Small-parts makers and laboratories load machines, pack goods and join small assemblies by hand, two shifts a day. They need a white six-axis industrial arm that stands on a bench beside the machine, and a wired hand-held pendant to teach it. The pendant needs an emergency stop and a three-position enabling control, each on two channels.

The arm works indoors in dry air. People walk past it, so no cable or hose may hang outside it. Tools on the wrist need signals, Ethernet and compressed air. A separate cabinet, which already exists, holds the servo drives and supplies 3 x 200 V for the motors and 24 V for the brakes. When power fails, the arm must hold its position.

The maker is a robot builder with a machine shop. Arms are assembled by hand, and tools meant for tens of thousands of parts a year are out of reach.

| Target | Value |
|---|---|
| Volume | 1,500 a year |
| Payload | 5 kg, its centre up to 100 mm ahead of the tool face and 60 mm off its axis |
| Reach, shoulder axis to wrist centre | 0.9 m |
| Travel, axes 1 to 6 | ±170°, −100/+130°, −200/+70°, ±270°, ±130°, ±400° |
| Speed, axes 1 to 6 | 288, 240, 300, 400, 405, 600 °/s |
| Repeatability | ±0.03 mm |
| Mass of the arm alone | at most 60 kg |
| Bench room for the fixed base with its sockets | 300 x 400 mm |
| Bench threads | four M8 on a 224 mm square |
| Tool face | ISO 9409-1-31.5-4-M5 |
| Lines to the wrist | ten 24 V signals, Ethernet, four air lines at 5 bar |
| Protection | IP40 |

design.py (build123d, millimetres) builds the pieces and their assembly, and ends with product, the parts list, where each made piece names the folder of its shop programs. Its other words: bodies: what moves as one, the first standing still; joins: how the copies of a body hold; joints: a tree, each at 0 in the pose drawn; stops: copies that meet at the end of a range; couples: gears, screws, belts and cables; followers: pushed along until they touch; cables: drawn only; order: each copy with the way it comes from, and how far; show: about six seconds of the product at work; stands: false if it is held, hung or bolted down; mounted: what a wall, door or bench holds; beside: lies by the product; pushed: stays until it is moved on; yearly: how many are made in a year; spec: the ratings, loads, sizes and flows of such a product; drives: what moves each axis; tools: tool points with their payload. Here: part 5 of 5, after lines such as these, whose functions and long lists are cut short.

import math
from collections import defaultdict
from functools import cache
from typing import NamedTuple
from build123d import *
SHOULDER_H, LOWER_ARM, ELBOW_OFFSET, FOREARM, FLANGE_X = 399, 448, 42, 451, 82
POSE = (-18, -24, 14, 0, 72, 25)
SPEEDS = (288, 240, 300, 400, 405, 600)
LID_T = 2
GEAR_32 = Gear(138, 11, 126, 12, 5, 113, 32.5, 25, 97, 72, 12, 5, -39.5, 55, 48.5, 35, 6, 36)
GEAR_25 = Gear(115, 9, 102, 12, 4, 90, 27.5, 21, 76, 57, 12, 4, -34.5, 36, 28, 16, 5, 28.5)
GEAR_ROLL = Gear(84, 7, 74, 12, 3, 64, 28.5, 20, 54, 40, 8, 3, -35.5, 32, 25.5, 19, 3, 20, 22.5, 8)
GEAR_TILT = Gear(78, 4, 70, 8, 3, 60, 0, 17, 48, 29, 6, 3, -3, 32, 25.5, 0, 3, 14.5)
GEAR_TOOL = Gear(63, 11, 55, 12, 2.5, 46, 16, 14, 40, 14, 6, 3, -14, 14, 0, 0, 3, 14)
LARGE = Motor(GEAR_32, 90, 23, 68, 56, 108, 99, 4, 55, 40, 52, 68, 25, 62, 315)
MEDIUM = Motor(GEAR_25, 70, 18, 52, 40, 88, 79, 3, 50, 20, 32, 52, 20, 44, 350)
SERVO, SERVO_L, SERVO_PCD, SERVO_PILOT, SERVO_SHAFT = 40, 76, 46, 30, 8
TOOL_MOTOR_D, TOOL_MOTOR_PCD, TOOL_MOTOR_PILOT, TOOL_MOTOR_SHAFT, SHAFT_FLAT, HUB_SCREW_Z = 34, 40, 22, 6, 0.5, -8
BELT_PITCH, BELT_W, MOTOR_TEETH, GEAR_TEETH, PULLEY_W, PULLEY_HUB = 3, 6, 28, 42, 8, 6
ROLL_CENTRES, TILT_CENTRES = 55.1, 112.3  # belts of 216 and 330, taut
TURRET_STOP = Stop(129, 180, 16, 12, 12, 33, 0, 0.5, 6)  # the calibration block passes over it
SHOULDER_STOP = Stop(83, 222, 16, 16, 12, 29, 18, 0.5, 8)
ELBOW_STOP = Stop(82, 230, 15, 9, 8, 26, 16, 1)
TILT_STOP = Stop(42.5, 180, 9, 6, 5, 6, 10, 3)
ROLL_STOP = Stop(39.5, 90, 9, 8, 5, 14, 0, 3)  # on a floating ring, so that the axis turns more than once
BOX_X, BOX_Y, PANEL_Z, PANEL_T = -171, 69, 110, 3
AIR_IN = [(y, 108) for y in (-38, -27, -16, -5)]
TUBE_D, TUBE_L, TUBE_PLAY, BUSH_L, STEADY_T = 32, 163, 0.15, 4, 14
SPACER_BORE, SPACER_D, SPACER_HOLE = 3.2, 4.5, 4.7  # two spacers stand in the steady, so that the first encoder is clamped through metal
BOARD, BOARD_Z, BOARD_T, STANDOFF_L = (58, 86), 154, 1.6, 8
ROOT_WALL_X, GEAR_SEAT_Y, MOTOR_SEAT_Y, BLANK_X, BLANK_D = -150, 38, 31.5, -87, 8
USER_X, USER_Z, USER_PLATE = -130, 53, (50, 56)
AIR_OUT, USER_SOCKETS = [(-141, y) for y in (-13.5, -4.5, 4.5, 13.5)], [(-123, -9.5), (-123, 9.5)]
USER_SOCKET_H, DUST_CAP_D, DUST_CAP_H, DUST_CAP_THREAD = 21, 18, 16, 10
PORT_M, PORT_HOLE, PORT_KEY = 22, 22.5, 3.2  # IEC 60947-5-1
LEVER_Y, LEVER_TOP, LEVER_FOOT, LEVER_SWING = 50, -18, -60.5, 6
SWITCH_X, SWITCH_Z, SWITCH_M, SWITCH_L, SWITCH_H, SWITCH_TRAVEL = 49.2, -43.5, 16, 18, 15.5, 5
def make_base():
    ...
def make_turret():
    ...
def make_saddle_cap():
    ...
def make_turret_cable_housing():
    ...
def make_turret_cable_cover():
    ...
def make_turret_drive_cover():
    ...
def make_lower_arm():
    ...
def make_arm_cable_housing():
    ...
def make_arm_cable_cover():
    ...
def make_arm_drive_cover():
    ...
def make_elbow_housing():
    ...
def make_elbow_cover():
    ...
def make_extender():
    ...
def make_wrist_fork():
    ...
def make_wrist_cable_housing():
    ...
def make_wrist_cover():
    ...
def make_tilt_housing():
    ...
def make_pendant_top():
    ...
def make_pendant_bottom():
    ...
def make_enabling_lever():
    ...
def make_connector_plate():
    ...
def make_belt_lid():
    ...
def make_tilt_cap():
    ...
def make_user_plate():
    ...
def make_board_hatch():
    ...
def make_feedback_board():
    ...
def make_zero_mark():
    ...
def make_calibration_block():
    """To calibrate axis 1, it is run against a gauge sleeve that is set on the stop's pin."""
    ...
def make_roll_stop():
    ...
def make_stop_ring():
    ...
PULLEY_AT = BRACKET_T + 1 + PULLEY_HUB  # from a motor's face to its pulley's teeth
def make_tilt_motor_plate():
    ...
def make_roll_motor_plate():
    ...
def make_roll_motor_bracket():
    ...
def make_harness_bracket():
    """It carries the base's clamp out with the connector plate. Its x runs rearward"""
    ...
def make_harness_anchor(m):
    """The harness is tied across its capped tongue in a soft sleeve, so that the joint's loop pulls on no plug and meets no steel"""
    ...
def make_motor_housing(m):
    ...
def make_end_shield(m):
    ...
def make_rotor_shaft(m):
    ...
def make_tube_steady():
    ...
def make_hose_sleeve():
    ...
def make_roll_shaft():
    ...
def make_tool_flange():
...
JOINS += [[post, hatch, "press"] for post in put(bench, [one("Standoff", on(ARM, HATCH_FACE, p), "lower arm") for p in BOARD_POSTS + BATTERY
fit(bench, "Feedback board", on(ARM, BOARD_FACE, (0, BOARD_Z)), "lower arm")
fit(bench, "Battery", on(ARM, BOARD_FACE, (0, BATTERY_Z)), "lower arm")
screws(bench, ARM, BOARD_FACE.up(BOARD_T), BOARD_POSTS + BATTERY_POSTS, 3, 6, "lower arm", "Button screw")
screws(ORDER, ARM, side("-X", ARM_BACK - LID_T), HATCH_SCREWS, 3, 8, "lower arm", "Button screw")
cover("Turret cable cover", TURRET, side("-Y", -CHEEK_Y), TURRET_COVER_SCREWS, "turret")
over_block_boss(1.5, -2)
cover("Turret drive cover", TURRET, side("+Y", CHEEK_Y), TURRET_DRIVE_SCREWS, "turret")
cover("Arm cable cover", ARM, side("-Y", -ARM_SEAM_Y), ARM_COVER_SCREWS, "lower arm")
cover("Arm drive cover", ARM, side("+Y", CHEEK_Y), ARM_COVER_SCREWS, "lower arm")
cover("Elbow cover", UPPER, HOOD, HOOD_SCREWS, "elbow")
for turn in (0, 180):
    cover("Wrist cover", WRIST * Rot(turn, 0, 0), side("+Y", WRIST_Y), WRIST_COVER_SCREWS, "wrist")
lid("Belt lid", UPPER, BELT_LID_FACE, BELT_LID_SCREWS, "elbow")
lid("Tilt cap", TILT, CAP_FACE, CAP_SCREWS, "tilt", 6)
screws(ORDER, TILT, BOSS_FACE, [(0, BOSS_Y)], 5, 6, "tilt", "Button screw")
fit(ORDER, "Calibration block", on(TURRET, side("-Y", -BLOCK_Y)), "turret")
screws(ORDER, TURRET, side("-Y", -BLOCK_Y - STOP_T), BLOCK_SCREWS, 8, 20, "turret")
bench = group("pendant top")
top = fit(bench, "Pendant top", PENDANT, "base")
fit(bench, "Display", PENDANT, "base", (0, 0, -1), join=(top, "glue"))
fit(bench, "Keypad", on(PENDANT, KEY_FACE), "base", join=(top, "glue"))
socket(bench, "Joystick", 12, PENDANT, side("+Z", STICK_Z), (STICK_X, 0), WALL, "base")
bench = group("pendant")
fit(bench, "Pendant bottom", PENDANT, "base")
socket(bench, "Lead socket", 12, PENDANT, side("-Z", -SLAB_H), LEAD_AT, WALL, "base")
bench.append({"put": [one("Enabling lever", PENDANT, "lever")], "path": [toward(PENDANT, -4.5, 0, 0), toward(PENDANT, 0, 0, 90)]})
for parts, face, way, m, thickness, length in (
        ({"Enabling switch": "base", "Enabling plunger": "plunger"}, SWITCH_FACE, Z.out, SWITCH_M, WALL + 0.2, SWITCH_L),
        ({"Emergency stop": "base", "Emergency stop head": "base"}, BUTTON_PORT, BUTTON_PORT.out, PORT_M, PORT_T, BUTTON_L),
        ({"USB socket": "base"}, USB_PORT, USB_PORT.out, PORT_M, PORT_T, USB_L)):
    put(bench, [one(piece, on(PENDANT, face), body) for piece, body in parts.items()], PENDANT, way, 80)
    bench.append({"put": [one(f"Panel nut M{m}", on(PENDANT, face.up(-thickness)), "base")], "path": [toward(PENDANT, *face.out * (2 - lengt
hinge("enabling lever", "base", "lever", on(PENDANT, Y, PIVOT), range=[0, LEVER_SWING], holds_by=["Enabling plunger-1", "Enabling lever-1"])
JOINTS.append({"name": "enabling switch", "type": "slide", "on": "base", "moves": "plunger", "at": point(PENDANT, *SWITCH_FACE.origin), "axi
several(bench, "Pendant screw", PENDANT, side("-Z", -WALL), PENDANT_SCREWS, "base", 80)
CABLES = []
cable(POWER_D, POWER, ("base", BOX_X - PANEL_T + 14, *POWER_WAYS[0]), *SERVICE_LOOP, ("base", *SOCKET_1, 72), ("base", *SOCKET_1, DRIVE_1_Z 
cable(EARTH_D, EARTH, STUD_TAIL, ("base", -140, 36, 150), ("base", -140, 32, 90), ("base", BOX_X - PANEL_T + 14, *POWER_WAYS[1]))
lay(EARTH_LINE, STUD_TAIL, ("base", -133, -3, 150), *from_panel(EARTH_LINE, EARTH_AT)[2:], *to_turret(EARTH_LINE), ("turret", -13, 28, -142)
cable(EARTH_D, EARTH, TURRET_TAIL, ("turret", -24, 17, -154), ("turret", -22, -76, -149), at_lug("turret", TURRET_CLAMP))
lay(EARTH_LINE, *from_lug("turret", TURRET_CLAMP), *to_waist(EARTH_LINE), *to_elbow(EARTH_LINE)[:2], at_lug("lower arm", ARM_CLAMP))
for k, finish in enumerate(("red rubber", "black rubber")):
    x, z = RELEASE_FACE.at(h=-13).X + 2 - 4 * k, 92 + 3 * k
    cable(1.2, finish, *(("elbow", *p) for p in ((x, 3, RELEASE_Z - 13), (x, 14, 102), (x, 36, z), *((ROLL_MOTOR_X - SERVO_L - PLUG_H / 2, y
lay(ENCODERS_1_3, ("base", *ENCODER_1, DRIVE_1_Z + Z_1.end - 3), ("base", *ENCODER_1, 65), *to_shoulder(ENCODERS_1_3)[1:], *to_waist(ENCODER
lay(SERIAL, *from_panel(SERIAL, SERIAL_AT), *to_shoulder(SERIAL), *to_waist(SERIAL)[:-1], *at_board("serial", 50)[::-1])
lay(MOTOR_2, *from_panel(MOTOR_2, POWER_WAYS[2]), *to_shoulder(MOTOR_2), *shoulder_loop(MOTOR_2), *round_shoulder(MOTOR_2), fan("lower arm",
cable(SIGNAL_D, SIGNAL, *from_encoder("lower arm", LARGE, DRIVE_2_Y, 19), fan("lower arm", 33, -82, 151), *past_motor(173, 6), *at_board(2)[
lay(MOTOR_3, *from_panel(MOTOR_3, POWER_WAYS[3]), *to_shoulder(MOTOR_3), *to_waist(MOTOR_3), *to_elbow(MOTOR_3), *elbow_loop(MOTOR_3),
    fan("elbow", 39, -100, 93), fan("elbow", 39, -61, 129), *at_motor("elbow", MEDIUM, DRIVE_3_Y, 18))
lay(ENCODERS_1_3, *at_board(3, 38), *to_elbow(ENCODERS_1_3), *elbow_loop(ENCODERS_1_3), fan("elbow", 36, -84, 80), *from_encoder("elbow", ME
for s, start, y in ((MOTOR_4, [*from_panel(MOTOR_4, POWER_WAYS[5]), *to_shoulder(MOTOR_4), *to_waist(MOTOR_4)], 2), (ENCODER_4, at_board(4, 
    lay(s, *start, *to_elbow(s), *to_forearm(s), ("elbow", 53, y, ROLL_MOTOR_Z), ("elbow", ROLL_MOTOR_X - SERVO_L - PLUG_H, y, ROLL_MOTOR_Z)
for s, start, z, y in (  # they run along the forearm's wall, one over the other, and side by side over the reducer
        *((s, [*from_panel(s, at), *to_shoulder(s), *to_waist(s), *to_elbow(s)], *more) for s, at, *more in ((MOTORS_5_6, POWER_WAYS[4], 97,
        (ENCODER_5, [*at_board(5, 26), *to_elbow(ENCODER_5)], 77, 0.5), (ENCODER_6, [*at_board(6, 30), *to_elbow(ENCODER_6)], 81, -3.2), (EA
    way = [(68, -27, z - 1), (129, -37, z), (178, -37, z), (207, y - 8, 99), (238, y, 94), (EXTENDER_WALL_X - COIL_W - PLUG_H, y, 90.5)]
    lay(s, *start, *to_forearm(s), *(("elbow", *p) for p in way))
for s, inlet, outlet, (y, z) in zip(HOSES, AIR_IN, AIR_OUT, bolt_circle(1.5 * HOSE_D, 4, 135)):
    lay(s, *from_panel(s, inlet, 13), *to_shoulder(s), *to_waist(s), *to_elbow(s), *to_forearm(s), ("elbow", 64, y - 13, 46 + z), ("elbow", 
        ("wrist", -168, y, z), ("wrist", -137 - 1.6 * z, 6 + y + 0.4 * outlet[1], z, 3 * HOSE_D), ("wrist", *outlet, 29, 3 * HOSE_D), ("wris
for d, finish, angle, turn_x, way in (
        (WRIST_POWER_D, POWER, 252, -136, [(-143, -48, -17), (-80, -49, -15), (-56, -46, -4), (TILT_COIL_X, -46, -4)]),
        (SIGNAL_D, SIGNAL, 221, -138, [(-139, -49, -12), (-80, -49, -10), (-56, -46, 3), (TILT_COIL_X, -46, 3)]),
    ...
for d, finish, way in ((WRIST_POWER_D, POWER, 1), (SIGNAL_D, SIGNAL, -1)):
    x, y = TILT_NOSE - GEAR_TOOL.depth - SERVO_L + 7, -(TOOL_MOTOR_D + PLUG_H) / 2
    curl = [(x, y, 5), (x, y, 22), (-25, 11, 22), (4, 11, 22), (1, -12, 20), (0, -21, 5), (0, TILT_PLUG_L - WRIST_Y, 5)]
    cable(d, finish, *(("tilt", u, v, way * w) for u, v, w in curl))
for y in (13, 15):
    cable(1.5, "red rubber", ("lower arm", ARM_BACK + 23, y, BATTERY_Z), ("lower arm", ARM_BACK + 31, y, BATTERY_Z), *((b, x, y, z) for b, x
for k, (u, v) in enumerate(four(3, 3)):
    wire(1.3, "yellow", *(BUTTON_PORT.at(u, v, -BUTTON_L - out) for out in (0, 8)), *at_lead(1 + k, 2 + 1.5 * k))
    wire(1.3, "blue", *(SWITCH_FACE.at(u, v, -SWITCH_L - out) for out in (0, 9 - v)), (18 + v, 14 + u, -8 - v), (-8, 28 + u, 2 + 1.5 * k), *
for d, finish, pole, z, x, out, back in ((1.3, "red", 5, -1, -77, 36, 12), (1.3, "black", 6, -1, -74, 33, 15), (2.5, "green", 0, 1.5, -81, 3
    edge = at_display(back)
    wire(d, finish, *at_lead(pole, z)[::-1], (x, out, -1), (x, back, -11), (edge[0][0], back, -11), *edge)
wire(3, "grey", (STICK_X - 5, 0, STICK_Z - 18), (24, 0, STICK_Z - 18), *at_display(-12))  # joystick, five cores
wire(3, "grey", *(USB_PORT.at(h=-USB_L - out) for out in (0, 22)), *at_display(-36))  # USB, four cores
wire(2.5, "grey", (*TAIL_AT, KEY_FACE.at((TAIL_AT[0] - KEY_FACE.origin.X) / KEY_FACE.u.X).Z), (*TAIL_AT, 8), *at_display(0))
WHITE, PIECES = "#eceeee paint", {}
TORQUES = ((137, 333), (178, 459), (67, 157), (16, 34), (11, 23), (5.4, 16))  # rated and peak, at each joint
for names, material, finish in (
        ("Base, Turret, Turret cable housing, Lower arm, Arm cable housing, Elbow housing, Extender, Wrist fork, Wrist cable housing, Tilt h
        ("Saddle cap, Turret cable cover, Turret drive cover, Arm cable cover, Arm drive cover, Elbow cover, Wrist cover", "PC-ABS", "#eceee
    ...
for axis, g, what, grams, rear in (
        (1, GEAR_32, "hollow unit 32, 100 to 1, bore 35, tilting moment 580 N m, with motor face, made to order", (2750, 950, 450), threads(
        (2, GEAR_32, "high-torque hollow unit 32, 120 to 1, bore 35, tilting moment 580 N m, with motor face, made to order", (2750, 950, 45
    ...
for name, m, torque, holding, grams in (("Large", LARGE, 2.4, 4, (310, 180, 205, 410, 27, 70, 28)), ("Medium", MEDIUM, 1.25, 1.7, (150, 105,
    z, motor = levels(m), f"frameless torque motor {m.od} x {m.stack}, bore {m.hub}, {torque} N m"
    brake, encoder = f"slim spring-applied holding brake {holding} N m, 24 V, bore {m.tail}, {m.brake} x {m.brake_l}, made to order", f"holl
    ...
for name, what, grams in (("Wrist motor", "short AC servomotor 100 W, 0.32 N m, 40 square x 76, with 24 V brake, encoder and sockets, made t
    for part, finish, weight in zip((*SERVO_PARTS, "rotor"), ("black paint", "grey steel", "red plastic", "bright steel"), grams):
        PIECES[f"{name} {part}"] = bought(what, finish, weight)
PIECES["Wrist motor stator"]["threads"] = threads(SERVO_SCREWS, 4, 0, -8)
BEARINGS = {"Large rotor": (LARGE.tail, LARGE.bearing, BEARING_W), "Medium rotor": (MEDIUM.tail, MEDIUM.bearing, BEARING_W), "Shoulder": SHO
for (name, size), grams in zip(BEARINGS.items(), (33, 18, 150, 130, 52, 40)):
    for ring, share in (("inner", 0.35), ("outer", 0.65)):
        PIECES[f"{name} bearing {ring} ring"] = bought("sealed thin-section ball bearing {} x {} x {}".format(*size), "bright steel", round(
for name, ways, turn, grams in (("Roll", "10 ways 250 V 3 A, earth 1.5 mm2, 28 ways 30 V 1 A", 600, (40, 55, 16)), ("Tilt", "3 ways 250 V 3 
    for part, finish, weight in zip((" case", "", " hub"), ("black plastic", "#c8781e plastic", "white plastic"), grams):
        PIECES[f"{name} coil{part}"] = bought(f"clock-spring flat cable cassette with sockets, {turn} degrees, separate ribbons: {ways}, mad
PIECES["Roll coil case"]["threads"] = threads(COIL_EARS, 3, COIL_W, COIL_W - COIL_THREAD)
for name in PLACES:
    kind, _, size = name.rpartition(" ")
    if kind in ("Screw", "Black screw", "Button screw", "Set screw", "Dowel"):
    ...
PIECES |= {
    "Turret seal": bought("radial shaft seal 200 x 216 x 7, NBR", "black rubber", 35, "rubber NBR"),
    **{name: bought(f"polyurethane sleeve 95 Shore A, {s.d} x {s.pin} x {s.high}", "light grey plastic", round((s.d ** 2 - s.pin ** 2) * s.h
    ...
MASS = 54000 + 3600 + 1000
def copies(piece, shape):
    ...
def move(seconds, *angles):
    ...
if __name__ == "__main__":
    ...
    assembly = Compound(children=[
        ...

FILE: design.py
        *copies("Button screw M4x10", make_button_screw(4, 10)),  # Button screw M4x10
        *copies("Lock nut", make_lock_nut()),  # Lock nut
        *copies("Base", make_base()),  # Base
        *copies("Black screw M12x35", make_screw(12, 35)),  # Black screw M12x35
        *copies("Hardened dowel 12x45", make_ring(0, 12, 0, 45)),  # Hardened dowel 12x45
        *copies("Turret buffer", make_buffer(TURRET_STOP)),  # Turret buffer
        *copies("Shoulder buffer", make_buffer(SHOULDER_STOP)),  # Shoulder buffer
        *copies("Reducer 1 housing", make_gear_housing(GEAR_32, LARGE)),  # Reducer 1 housing
        *copies("Reducer 1 output", make_gear_output(GEAR_32)),  # Reducer 1 output
        *copies("Reducer 1 wave generator", make_wave_generator(GEAR_32)),  # Reducer 1 wave generator
        *copies("Large rotor shaft", make_rotor_shaft(LARGE)),  # Large rotor shaft
        *copies("Screw M3x30", make_screw(3, 30)),  # Screw M3x30
        *copies("Large rotor", make_rotor(LARGE)),  # Large rotor
        *copies("Large motor housing", make_motor_housing(LARGE)),  # Large motor housing
        *copies("Large stator", make_stator(LARGE)),  # Large stator
        *copies("Large windings", make_windings(LARGE)),  # Large windings
        *copies("Large rotor bearing outer ring", make_outer_ring(*BEARINGS["Large rotor"])),  # Large rotor bearing outer ring
        *copies("Large rotor bearing inner ring", make_inner_ring(*BEARINGS["Large rotor"])),  # Large rotor bearing inner ring
        *copies("Large wave spring", make_wave_spring(LARGE)),  # Large wave spring
        *copies("Large end shield", make_end_shield(LARGE)),  # Large end shield
        *copies("Screw M4x55", make_screw(4, 55)),  # Screw M4x55
        *copies("Motor socket", make_motor_socket()),  # Motor socket
        *copies("Large brake", make_brake(LARGE)),  # Large brake
        *copies("Large brake disc", make_brake_disc(LARGE)),  # Large brake disc
        *copies("Large encoder", make_encoder(LARGE)),  # Large encoder
        *copies("Large encoder ring", make_encoder_ring(LARGE)),  # Large encoder ring
        *copies("Screw M3x8", make_screw(3, 8)),  # Screw M3x8
        *copies("Screw M5x20", make_screw(5, 20)),  # Screw M5x20
        *copies("Turret seal", make_turret_seal()),  # Turret seal
        *copies("Turret", make_turret()),  # Turret
        *copies("Washer screw M5x20", make_washer_screw(5, 20)),  # Washer screw M5x20
        *copies("Tube steady", make_tube_steady()),  # Tube steady
        *copies("Steady spacer", make_ring(SPACER_BORE, SPACER_D, 0, STEADY_T)),  # Steady spacer
        *copies("Guide tube", make_guide_tube()),  # Guide tube
        *copies("Tube bush", make_tube_bush()),  # Tube bush
        *copies("Saddle cap", make_saddle_cap()),  # Saddle cap
        *copies("Button screw M3x8", make_button_screw(3, 8)),  # Button screw M3x8
        *copies("Tapped dowel 8x35", make_tapped_dowel(8, 35)),  # Tapped dowel 8x35
        *copies("Stop buffer", make_buffer(ELBOW_STOP)),  # Stop buffer
        *copies("Button screw M5x6", make_button_screw(5, 6)),  # Button screw M5x6
        *copies("Screw M4x12", make_screw(4, 12)),  # Screw M4x12
        *copies("Reducer 2 housing", make_gear_housing(GEAR_32, LARGE)),  # Reducer 2 housing
        *copies("Reducer 2 output", make_gear_output(GEAR_32)),  # Reducer 2 output
        *copies("Reducer 2 wave generator", make_wave_generator(GEAR_32)),  # Reducer 2 wave generator
        *copies("Lower arm", make_lower_arm()),  # Lower arm
        *copies("Harness anchor", make_harness_anchor(LARGE)),  # Harness anchor
        *copies("Elbow anchor", make_harness_anchor(MEDIUM)),  # Elbow anchor
        *copies("Edge guard", make_edge_guard()),  # Edge guard
        *copies("Bend relief", make_bend_relief()),  # Bend relief
        *copies("Cable tie", make_cable_tie()),  # Cable tie
        *copies("Shoulder bearing outer ring", make_outer_ring(*BEARINGS["Shoulder"])),  # Shoulder bearing outer ring
        *copies("Shoulder bearing inner ring", make_inner_ring(*BEARINGS["Shoulder"])),  # Shoulder bearing inner ring
        *copies("Dowel 5x12", make_ring(0, 5, 0, 12)),  # Dowel 5x12
        *copies("Turret cable housing", make_turret_cable_housing()),  # Turret cable housing
        *copies("Screw M6x16", make_screw(6, 16)),  # Screw M6x16
        *copies("Screw M4x8", make_screw(4, 8)),  # Screw M4x8
        *copies("Zero mark", make_zero_mark()),  # Zero mark
        *copies("Reducer 3 housing", make_gear_housing(GEAR_25, MEDIUM)),  # Reducer 3 housing
        *copies("Reducer 3 output", make_gear_output(GEAR_25)),  # Reducer 3 output
        *copies("Reducer 3 wave generator", make_wave_generator(GEAR_25)),  # Reducer 3 wave generator
        *copies("Medium rotor shaft", make_rotor_shaft(MEDIUM)),  # Medium rotor shaft
        *copies("Screw M3x25", make_screw(3, 25)),  # Screw M3x25
        *copies("Medium rotor", make_rotor(MEDIUM)),  # Medium rotor
        *copies("Medium motor housing", make_motor_housing(MEDIUM)),  # Medium motor housing
        *copies("Medium stator", make_stator(MEDIUM)),  # Medium stator
        *copies("Medium windings", make_windings(MEDIUM)),  # Medium windings
        *copies("Medium rotor bearing outer ring", make_outer_ring(*BEARINGS["Medium rotor"])),  # Medium rotor bearing outer ring
        *copies("Medium rotor bearing inner ring", make_inner_ring(*BEARINGS["Medium rotor"])),  # Medium rotor bearing inner ring
        *copies("Medium wave spring", make_wave_spring(MEDIUM)),  # Medium wave spring
        *copies("Medium end shield", make_end_shield(MEDIUM)),  # Medium end shield
        *copies("Screw M3x50", make_screw(3, 50)),  # Screw M3x50
        *copies("Medium brake", make_brake(MEDIUM)),  # Medium brake
        *copies("Medium brake disc", make_brake_disc(MEDIUM)),  # Medium brake disc
        *copies("Medium encoder", make_encoder(MEDIUM)),  # Medium encoder
        *copies("Medium encoder ring", make_encoder_ring(MEDIUM)),  # Medium encoder ring
        *copies("Elbow housing", make_elbow_housing()),  # Elbow housing
        *copies("Washer screw M4x20", make_washer_screw(4, 20)),  # Washer screw M4x20
        *copies("Elbow bearing outer ring", make_outer_ring(*BEARINGS["Elbow"])),  # Elbow bearing outer ring
        *copies("Elbow bearing inner ring", make_inner_ring(*BEARINGS["Elbow"])),  # Elbow bearing inner ring
        *copies("Arm cable housing", make_arm_cable_housing()),  # Arm cable housing
        *copies("Screw M5x12", make_screw(5, 12)),  # Screw M5x12
        *copies("Brake release button", make_brake_release_button()),  # Brake release button
        *copies("Panel nut M12", make_panel_nut(12)),  # Panel nut M12
        *copies("Reducer 4 housing", make_gear_housing(GEAR_ROLL)),  # Reducer 4 housing
        *copies("Reducer 4 output", make_gear_output(GEAR_ROLL)),  # Reducer 4 output
        *copies("Reducer 4 wave generator", make_wave_generator(GEAR_ROLL)),  # Reducer 4 wave generator
        *copies("Reducer pulley", make_pulley(GEAR_PULLEY, GEAR_TEETH)),  # Reducer pulley
        *copies("Dowel 3x8", make_ring(0, 3, 0, 8)),  # Dowel 3x8
        *copies("Roll belt", make_belt(ROLL_CENTRES)),  # Roll belt
        *copies("Roll motor plate", make_roll_motor_plate()),  # Roll motor plate
        *copies("Roll motor bracket", make_roll_motor_bracket()),  # Roll motor bracket
        *copies("Wrist motor stator", make_servo_part("stator")),  # Wrist motor stator
        *copies("Wrist motor brake", make_servo_part("brake")),  # Wrist motor brake
        *copies("Wrist motor encoder", make_servo_part("encoder")),  # Wrist motor encoder
        *copies("Wrist motor rotor", make_servo_rotor(SERVO_SHAFT, PULLEY_AT + PULLEY_W)),  # Wrist motor rotor
        *copies("Motor pulley", make_pulley(MOTOR_PULLEY, MOTOR_TEETH)),  # Motor pulley
        *copies("Set screw M3x5", make_ring(0, 3, -5, 0)),  # Set screw M3x5
        *copies("Roll shaft", make_roll_shaft()),  # Roll shaft
        *copies("Roll stop", make_roll_stop()),  # Roll stop
        *copies("Stop ring", make_stop_ring()),  # Stop ring
        *copies("Snap ring", make_snap_ring()),  # Snap ring
        *copies("Hardened dowel 5x22", make_ring(0, 5, 0, 22)),  # Hardened dowel 5x22
        *copies("Ring buffer", make_buffer(ROLL_STOP)),  # Ring buffer
        *copies("Wrist buffer", make_buffer(TILT_STOP)),  # Wrist buffer
        *copies("Dowel 4x10", make_ring(0, 4, 0, 10)),  # Dowel 4x10
        *copies("Hose sleeve", make_hose_sleeve()),  # Hose sleeve
        *copies("Screw M3x10", make_screw(3, 10)),  # Screw M3x10
        *copies("Roll coil case", make_roll_coil_case()),  # Roll coil case
        *copies("Roll coil", make_coil(*ROLL_COIL, *ROLL_WINDING)),  # Roll coil
        *copies("Roll coil hub", make_roll_coil_hub()),  # Roll coil hub
        *copies("Extender", make_extender()),  # Extender
        *copies("Screw M5x70", make_screw(5, 70)),  # Screw M5x70
        *copies("Screw M3x16", make_screw(3, 16)),  # Screw M3x16
        *copies("Roll bearing outer ring", make_outer_ring(*BEARINGS["Roll"])),  # Roll bearing outer ring
        *copies("Roll bearing inner ring", make_inner_ring(*BEARINGS["Roll"])),  # Roll bearing inner ring
        *copies("Wrist fork", make_wrist_fork()),  # Wrist fork
        *copies("Screw M4x20", make_screw(4, 20)),  # Screw M4x20
        *copies("Blanking plug", make_ring(0, BLANK_D + 1, 0, 4)),  # Blanking plug
        *copies("Reducer 5 housing", make_gear_housing(GEAR_TILT)),  # Reducer 5 housing
        *copies("Reducer 5 output", make_gear_output(GEAR_TILT)),  # Reducer 5 output
        *copies("Reducer 5 wave generator", make_wave_generator(GEAR_TILT)),  # Reducer 5 wave generator
        *copies("Tilt housing", make_tilt_housing()),  # Tilt housing
        *copies("Reducer 6 housing", make_gear_housing(GEAR_TOOL)),  # Reducer 6 housing
        *copies("Reducer 6 output", make_gear_output(GEAR_TOOL)),  # Reducer 6 output
        *copies("Reducer 6 wave generator", make_wave_generator(GEAR_TOOL)),  # Reducer 6 wave generator
        *copies("Flange motor stator", make_servo_part("stator", False)),  # Flange motor stator
        *copies("Flange motor brake", make_servo_part("brake", False)),  # Flange motor brake
        *copies("Flange motor encoder", make_servo_part("encoder", False)),  # Flange motor encoder
        *copies("Flange motor rotor", make_servo_rotor(TOOL_MOTOR_SHAFT, 14)),  # Flange motor rotor
        *copies("Set screw M3x4", make_ring(0, 3, -4, 0)),  # Set screw M3x4
        *copies("Screw M2.5x8", make_screw(2.5, 8)),  # Screw M2.5x8
        *copies("Screw M2.5x16", make_screw(2.5, 16)),  # Screw M2.5x16
        *copies("Tool flange", make_tool_flange()),  # Tool flange
        *copies("Black screw M3x8", make_screw(3, 8)),  # Black screw M3x8
        *copies("Black screw M5x8", make_screw(5, 8)),  # Black screw M5x8
        *copies("Tilt motor plate", make_tilt_motor_plate()),  # Tilt motor plate
        *copies("Tilt belt", make_belt(TILT_CENTRES)),  # Tilt belt
        *copies("Tilt bearing outer ring", make_outer_ring(*BEARINGS["Tilt"])),  # Tilt bearing outer ring
        *copies("Tilt bearing inner ring", make_inner_ring(*BEARINGS["Tilt"])),  # Tilt bearing inner ring
        *copies("Wrist cable housing", make_wrist_cable_housing()),  # Wrist cable housing
        *copies("Tilt coil case", make_tilt_coil_case()),  # Tilt coil case
        *copies("Tilt coil", make_coil(*TILT_COIL, *TILT_WINDING)),  # Tilt coil
        *copies("Tilt coil hub", make_tilt_coil_hub()),  # Tilt coil hub
        *copies("Flange motor plug", make_flange_motor_plug()),  # Flange motor plug
        *copies("Connector plate", make_connector_plate()),  # Connector plate
        *copies("Power socket", make_socket(32, 18)),  # Power socket
        *copies("Panel nut M32", make_panel_nut(32)),  # Panel nut M32
        *copies("Signal socket", make_socket(20, 14)),  # Signal socket
        *copies("Panel nut M20", make_panel_nut(20)),  # Panel nut M20
        *copies("Ethernet socket", make_socket(12, 32)),  # Ethernet socket
        *copies("Air fitting", make_air_fitting()),  # Air fitting
        *copies("Panel nut M5", make_panel_nut(5)),  # Panel nut M5
        *copies("Earth lug", make_earth_lug()),  # Earth lug
        *copies("Harness bracket", make_harness_bracket()),  # Harness bracket
        *copies("Button screw M4x12", make_button_screw(4, 12)),  # Button screw M4x12
        *copies("User plate", make_user_plate()),  # User plate

        *copies("User socket", make_socket(12, USER_SOCKET_H, 22)),  # User socket
        *copies("User Ethernet socket", make_socket(12, USER_SOCKET_H, 22)),  # User Ethernet socket
        *copies("Socket cap", make_socket_cap()),  # Socket cap
        *copies("Board hatch", make_board_hatch()),  # Board hatch
        *copies("Standoff", make_ring(3, 4.2, 0, STANDOFF_L)),  # Standoff
        *copies("Feedback board", make_feedback_board()),  # Feedback board
        *copies("Battery", make_battery()),  # Battery
        *copies("Button screw M3x6", make_button_screw(3, 6)),  # Button screw M3x6
        *copies("Turret cable cover", make_turret_cable_cover()),  # Turret cable cover
        *copies("Turret drive cover", make_turret_drive_cover()),  # Turret drive cover
        *copies("Arm cable cover", make_arm_cable_cover()),  # Arm cable cover
        *copies("Arm drive cover", make_arm_drive_cover()),  # Arm drive cover
        *copies("Elbow cover", make_elbow_cover()),  # Elbow cover
        *copies("Wrist cover", make_wrist_cover()),  # Wrist cover
        *copies("Belt lid", make_belt_lid()),  # Belt lid
        *copies("Tilt cap", make_tilt_cap()),  # Tilt cap
        *copies("Calibration block", make_calibration_block()),  # Calibration block
        *copies("Screw M8x20", make_screw(8, 20)),  # Screw M8x20
        *copies("Pendant top", make_pendant_top()),  # Pendant top
        *copies("Display", make_display()),  # Display
        *copies("Keypad", make_keypad()),  # Keypad
        *copies("Joystick", make_joystick()),  # Joystick
        *copies("Pendant bottom", make_pendant_bottom()),  # Pendant bottom
        *copies("Lead socket", make_socket(12, 9, 11)),  # Lead socket
        *copies("Enabling lever", make_enabling_lever()),  # Enabling lever
        *copies("Enabling switch", make_enabling_switch()),  # Enabling switch
        *copies("Enabling plunger", make_enabling_plunger()),  # Enabling plunger
        *copies("Panel nut M16", make_panel_nut(SWITCH_M)),  # Panel nut M16
        *copies("USB socket", make_usb_socket()),  # USB socket
        *copies("Panel nut M22", make_panel_nut(PORT_M)),  # Panel nut M22
        *copies("Emergency stop", make_emergency_stop()),  # Emergency stop
        *copies("Emergency stop head", make_emergency_stop_head()),  # Emergency stop head
        *copies("Pendant screw", make_pendant_screw()),  # Pendant screw
    ])

product = {
    "name": "Six-axis industrial robot, 5 kg at 0.9 m",
    "yearly": 1500,
    "pieces": PIECES,
    "bodies": BODIES,
    "joins": JOINS,
    # Axes 1 to 5 meet their buffers a little past their ranges, inside which the controller brakes them.
    # The stops hold a drive's peak torque with the arm's weight, a released arm as it sinks, and a hit at jogging speed. After a faster hit, pin and buffer are renewed and the lugs inspected.
    "joints": JOINTS,
    "couples": COUPLES,
    "stops": [{"joint": "enabling lever", "at": at, "between": ["Enabling lever-1", "Pendant bottom-1"]} for at in (0, LEVER_SWING)],
    "followers": [{"joint": "stop ring", "between": ["Ring buffer-1", DRIVER], "pushed": True}, {"joint": "enabling switch", "between": ["Enabling plunger-1", "Enabling lever-1"], "toward": -1}],
    "drives": [{"joint": f"axis {k + 1}", "by": MOTORS[k + 1], "rated": rated, "peak": peak, "speed": SPEEDS[k], "brake": True} for k, (rated, peak) in enumerate(TORQUES)],
    "tools": [{"on": "Tool flange-1", "at": point(TOOL, FLANGE_X, 0, 0), "payload_kg": 5}],
    # Rails, all from the cabinet, which holds the six servo drives and the two contactors:
    #   motors, 3 x 200 V, by the power socket: axes 1 and 2 4.5 A (14 peak), axis 3 2.6 A (8), axes 4 and 5 0.9 A (2.8), axis 6 0.6 A (1.8)
    #   brakes, 24 V 2.2 A, from the cabinet's brake output or the brake release button: a pair in each motor's orange cable;
    #     the button's feed and return run in the fourth motor's cable. The open contactors short the windings, so that a released arm sinks at under 10 degrees a second
    #   earth, by the power socket to the stud on the connector plate; from there a wire of 1.5 mm2 runs from lug to lug, to the turret, both cable cheeks with their saddles, and the roll coil;
    #     a core of each orange cable earths its motor's case and link
    #   feedback, 24 V 0.3 A, by the first signal socket to the board, which makes 5 V 0.6 A for the encoders; the 3.6 V battery keeps their turn counts
    # The orange cables are fine-stranded ETFE cores in a screen and a braided sleeve, loose and greased where they flex. A core of 0.75 mm2 is 1.7 thick, one of 0.34 is 1.3, one of 0.25 is 1.1:
    #   axes 1 to 3, 4 x 0.75 + 2 x 0.34 in 7; axis 4, 8 x 0.34 in 6; axes 5 and 6, 0.75 + 10 x 0.34 in 7, and in the wrist 0.75 + 5 x 0.25 in 4.5 each.
    # Encoders 1 to 6 reach the board's plugs J1 to J6 by the green cables. Axes 5 and 6 and the user lines pass the roll coil, axis 6 the tilt coil too.
    # User lines, grey and blue: ten signals of 24 V 0.5 A, Ethernet and four hoses at 5 bar, from the base to the plate on the wrist.
    # The pendant's emergency stop and enabling switch open both contactors on two hard-wired channels, which cuts the drives and drops the brakes; its lead belongs to the cabinet.
    "cables": CABLES,
    "order": ORDER,
    "show": [
        move(1.2, -45, 30, 10, 0, 50, 0), move(0.6, -45, 48, 12, 0, 30, 0), move(0.8, -30, 5, -5, 0, 80, 60),
        move(1.6, 130, 25, -25, 90, -60, 240), move(0.6, 130, 42, -30, 90, -75, 300), move(1.6, *POSE)],
    "stands": False,
    "mounted": ["Mounting plate-1"],
    "beside": ["Pendant bottom-1"],
    "spec": {"grams": MASS, "ip": 40, "mates": [["Tool flange-1", "PCD 31.5"]], "loads": [{"on": "Tool flange-1", "newtons": 50, "way": [0, 0, -1]}],
             "flows": [{"of": "air", "bar": 5, "in": point(BASE, BOX_X - PANEL_T - 11, *a), "out": point(WRIST, *b, USER_Z + LID_T + 11), "bore": 2} for a, b in zip(AIR_IN, AIR_OUT)]},
}
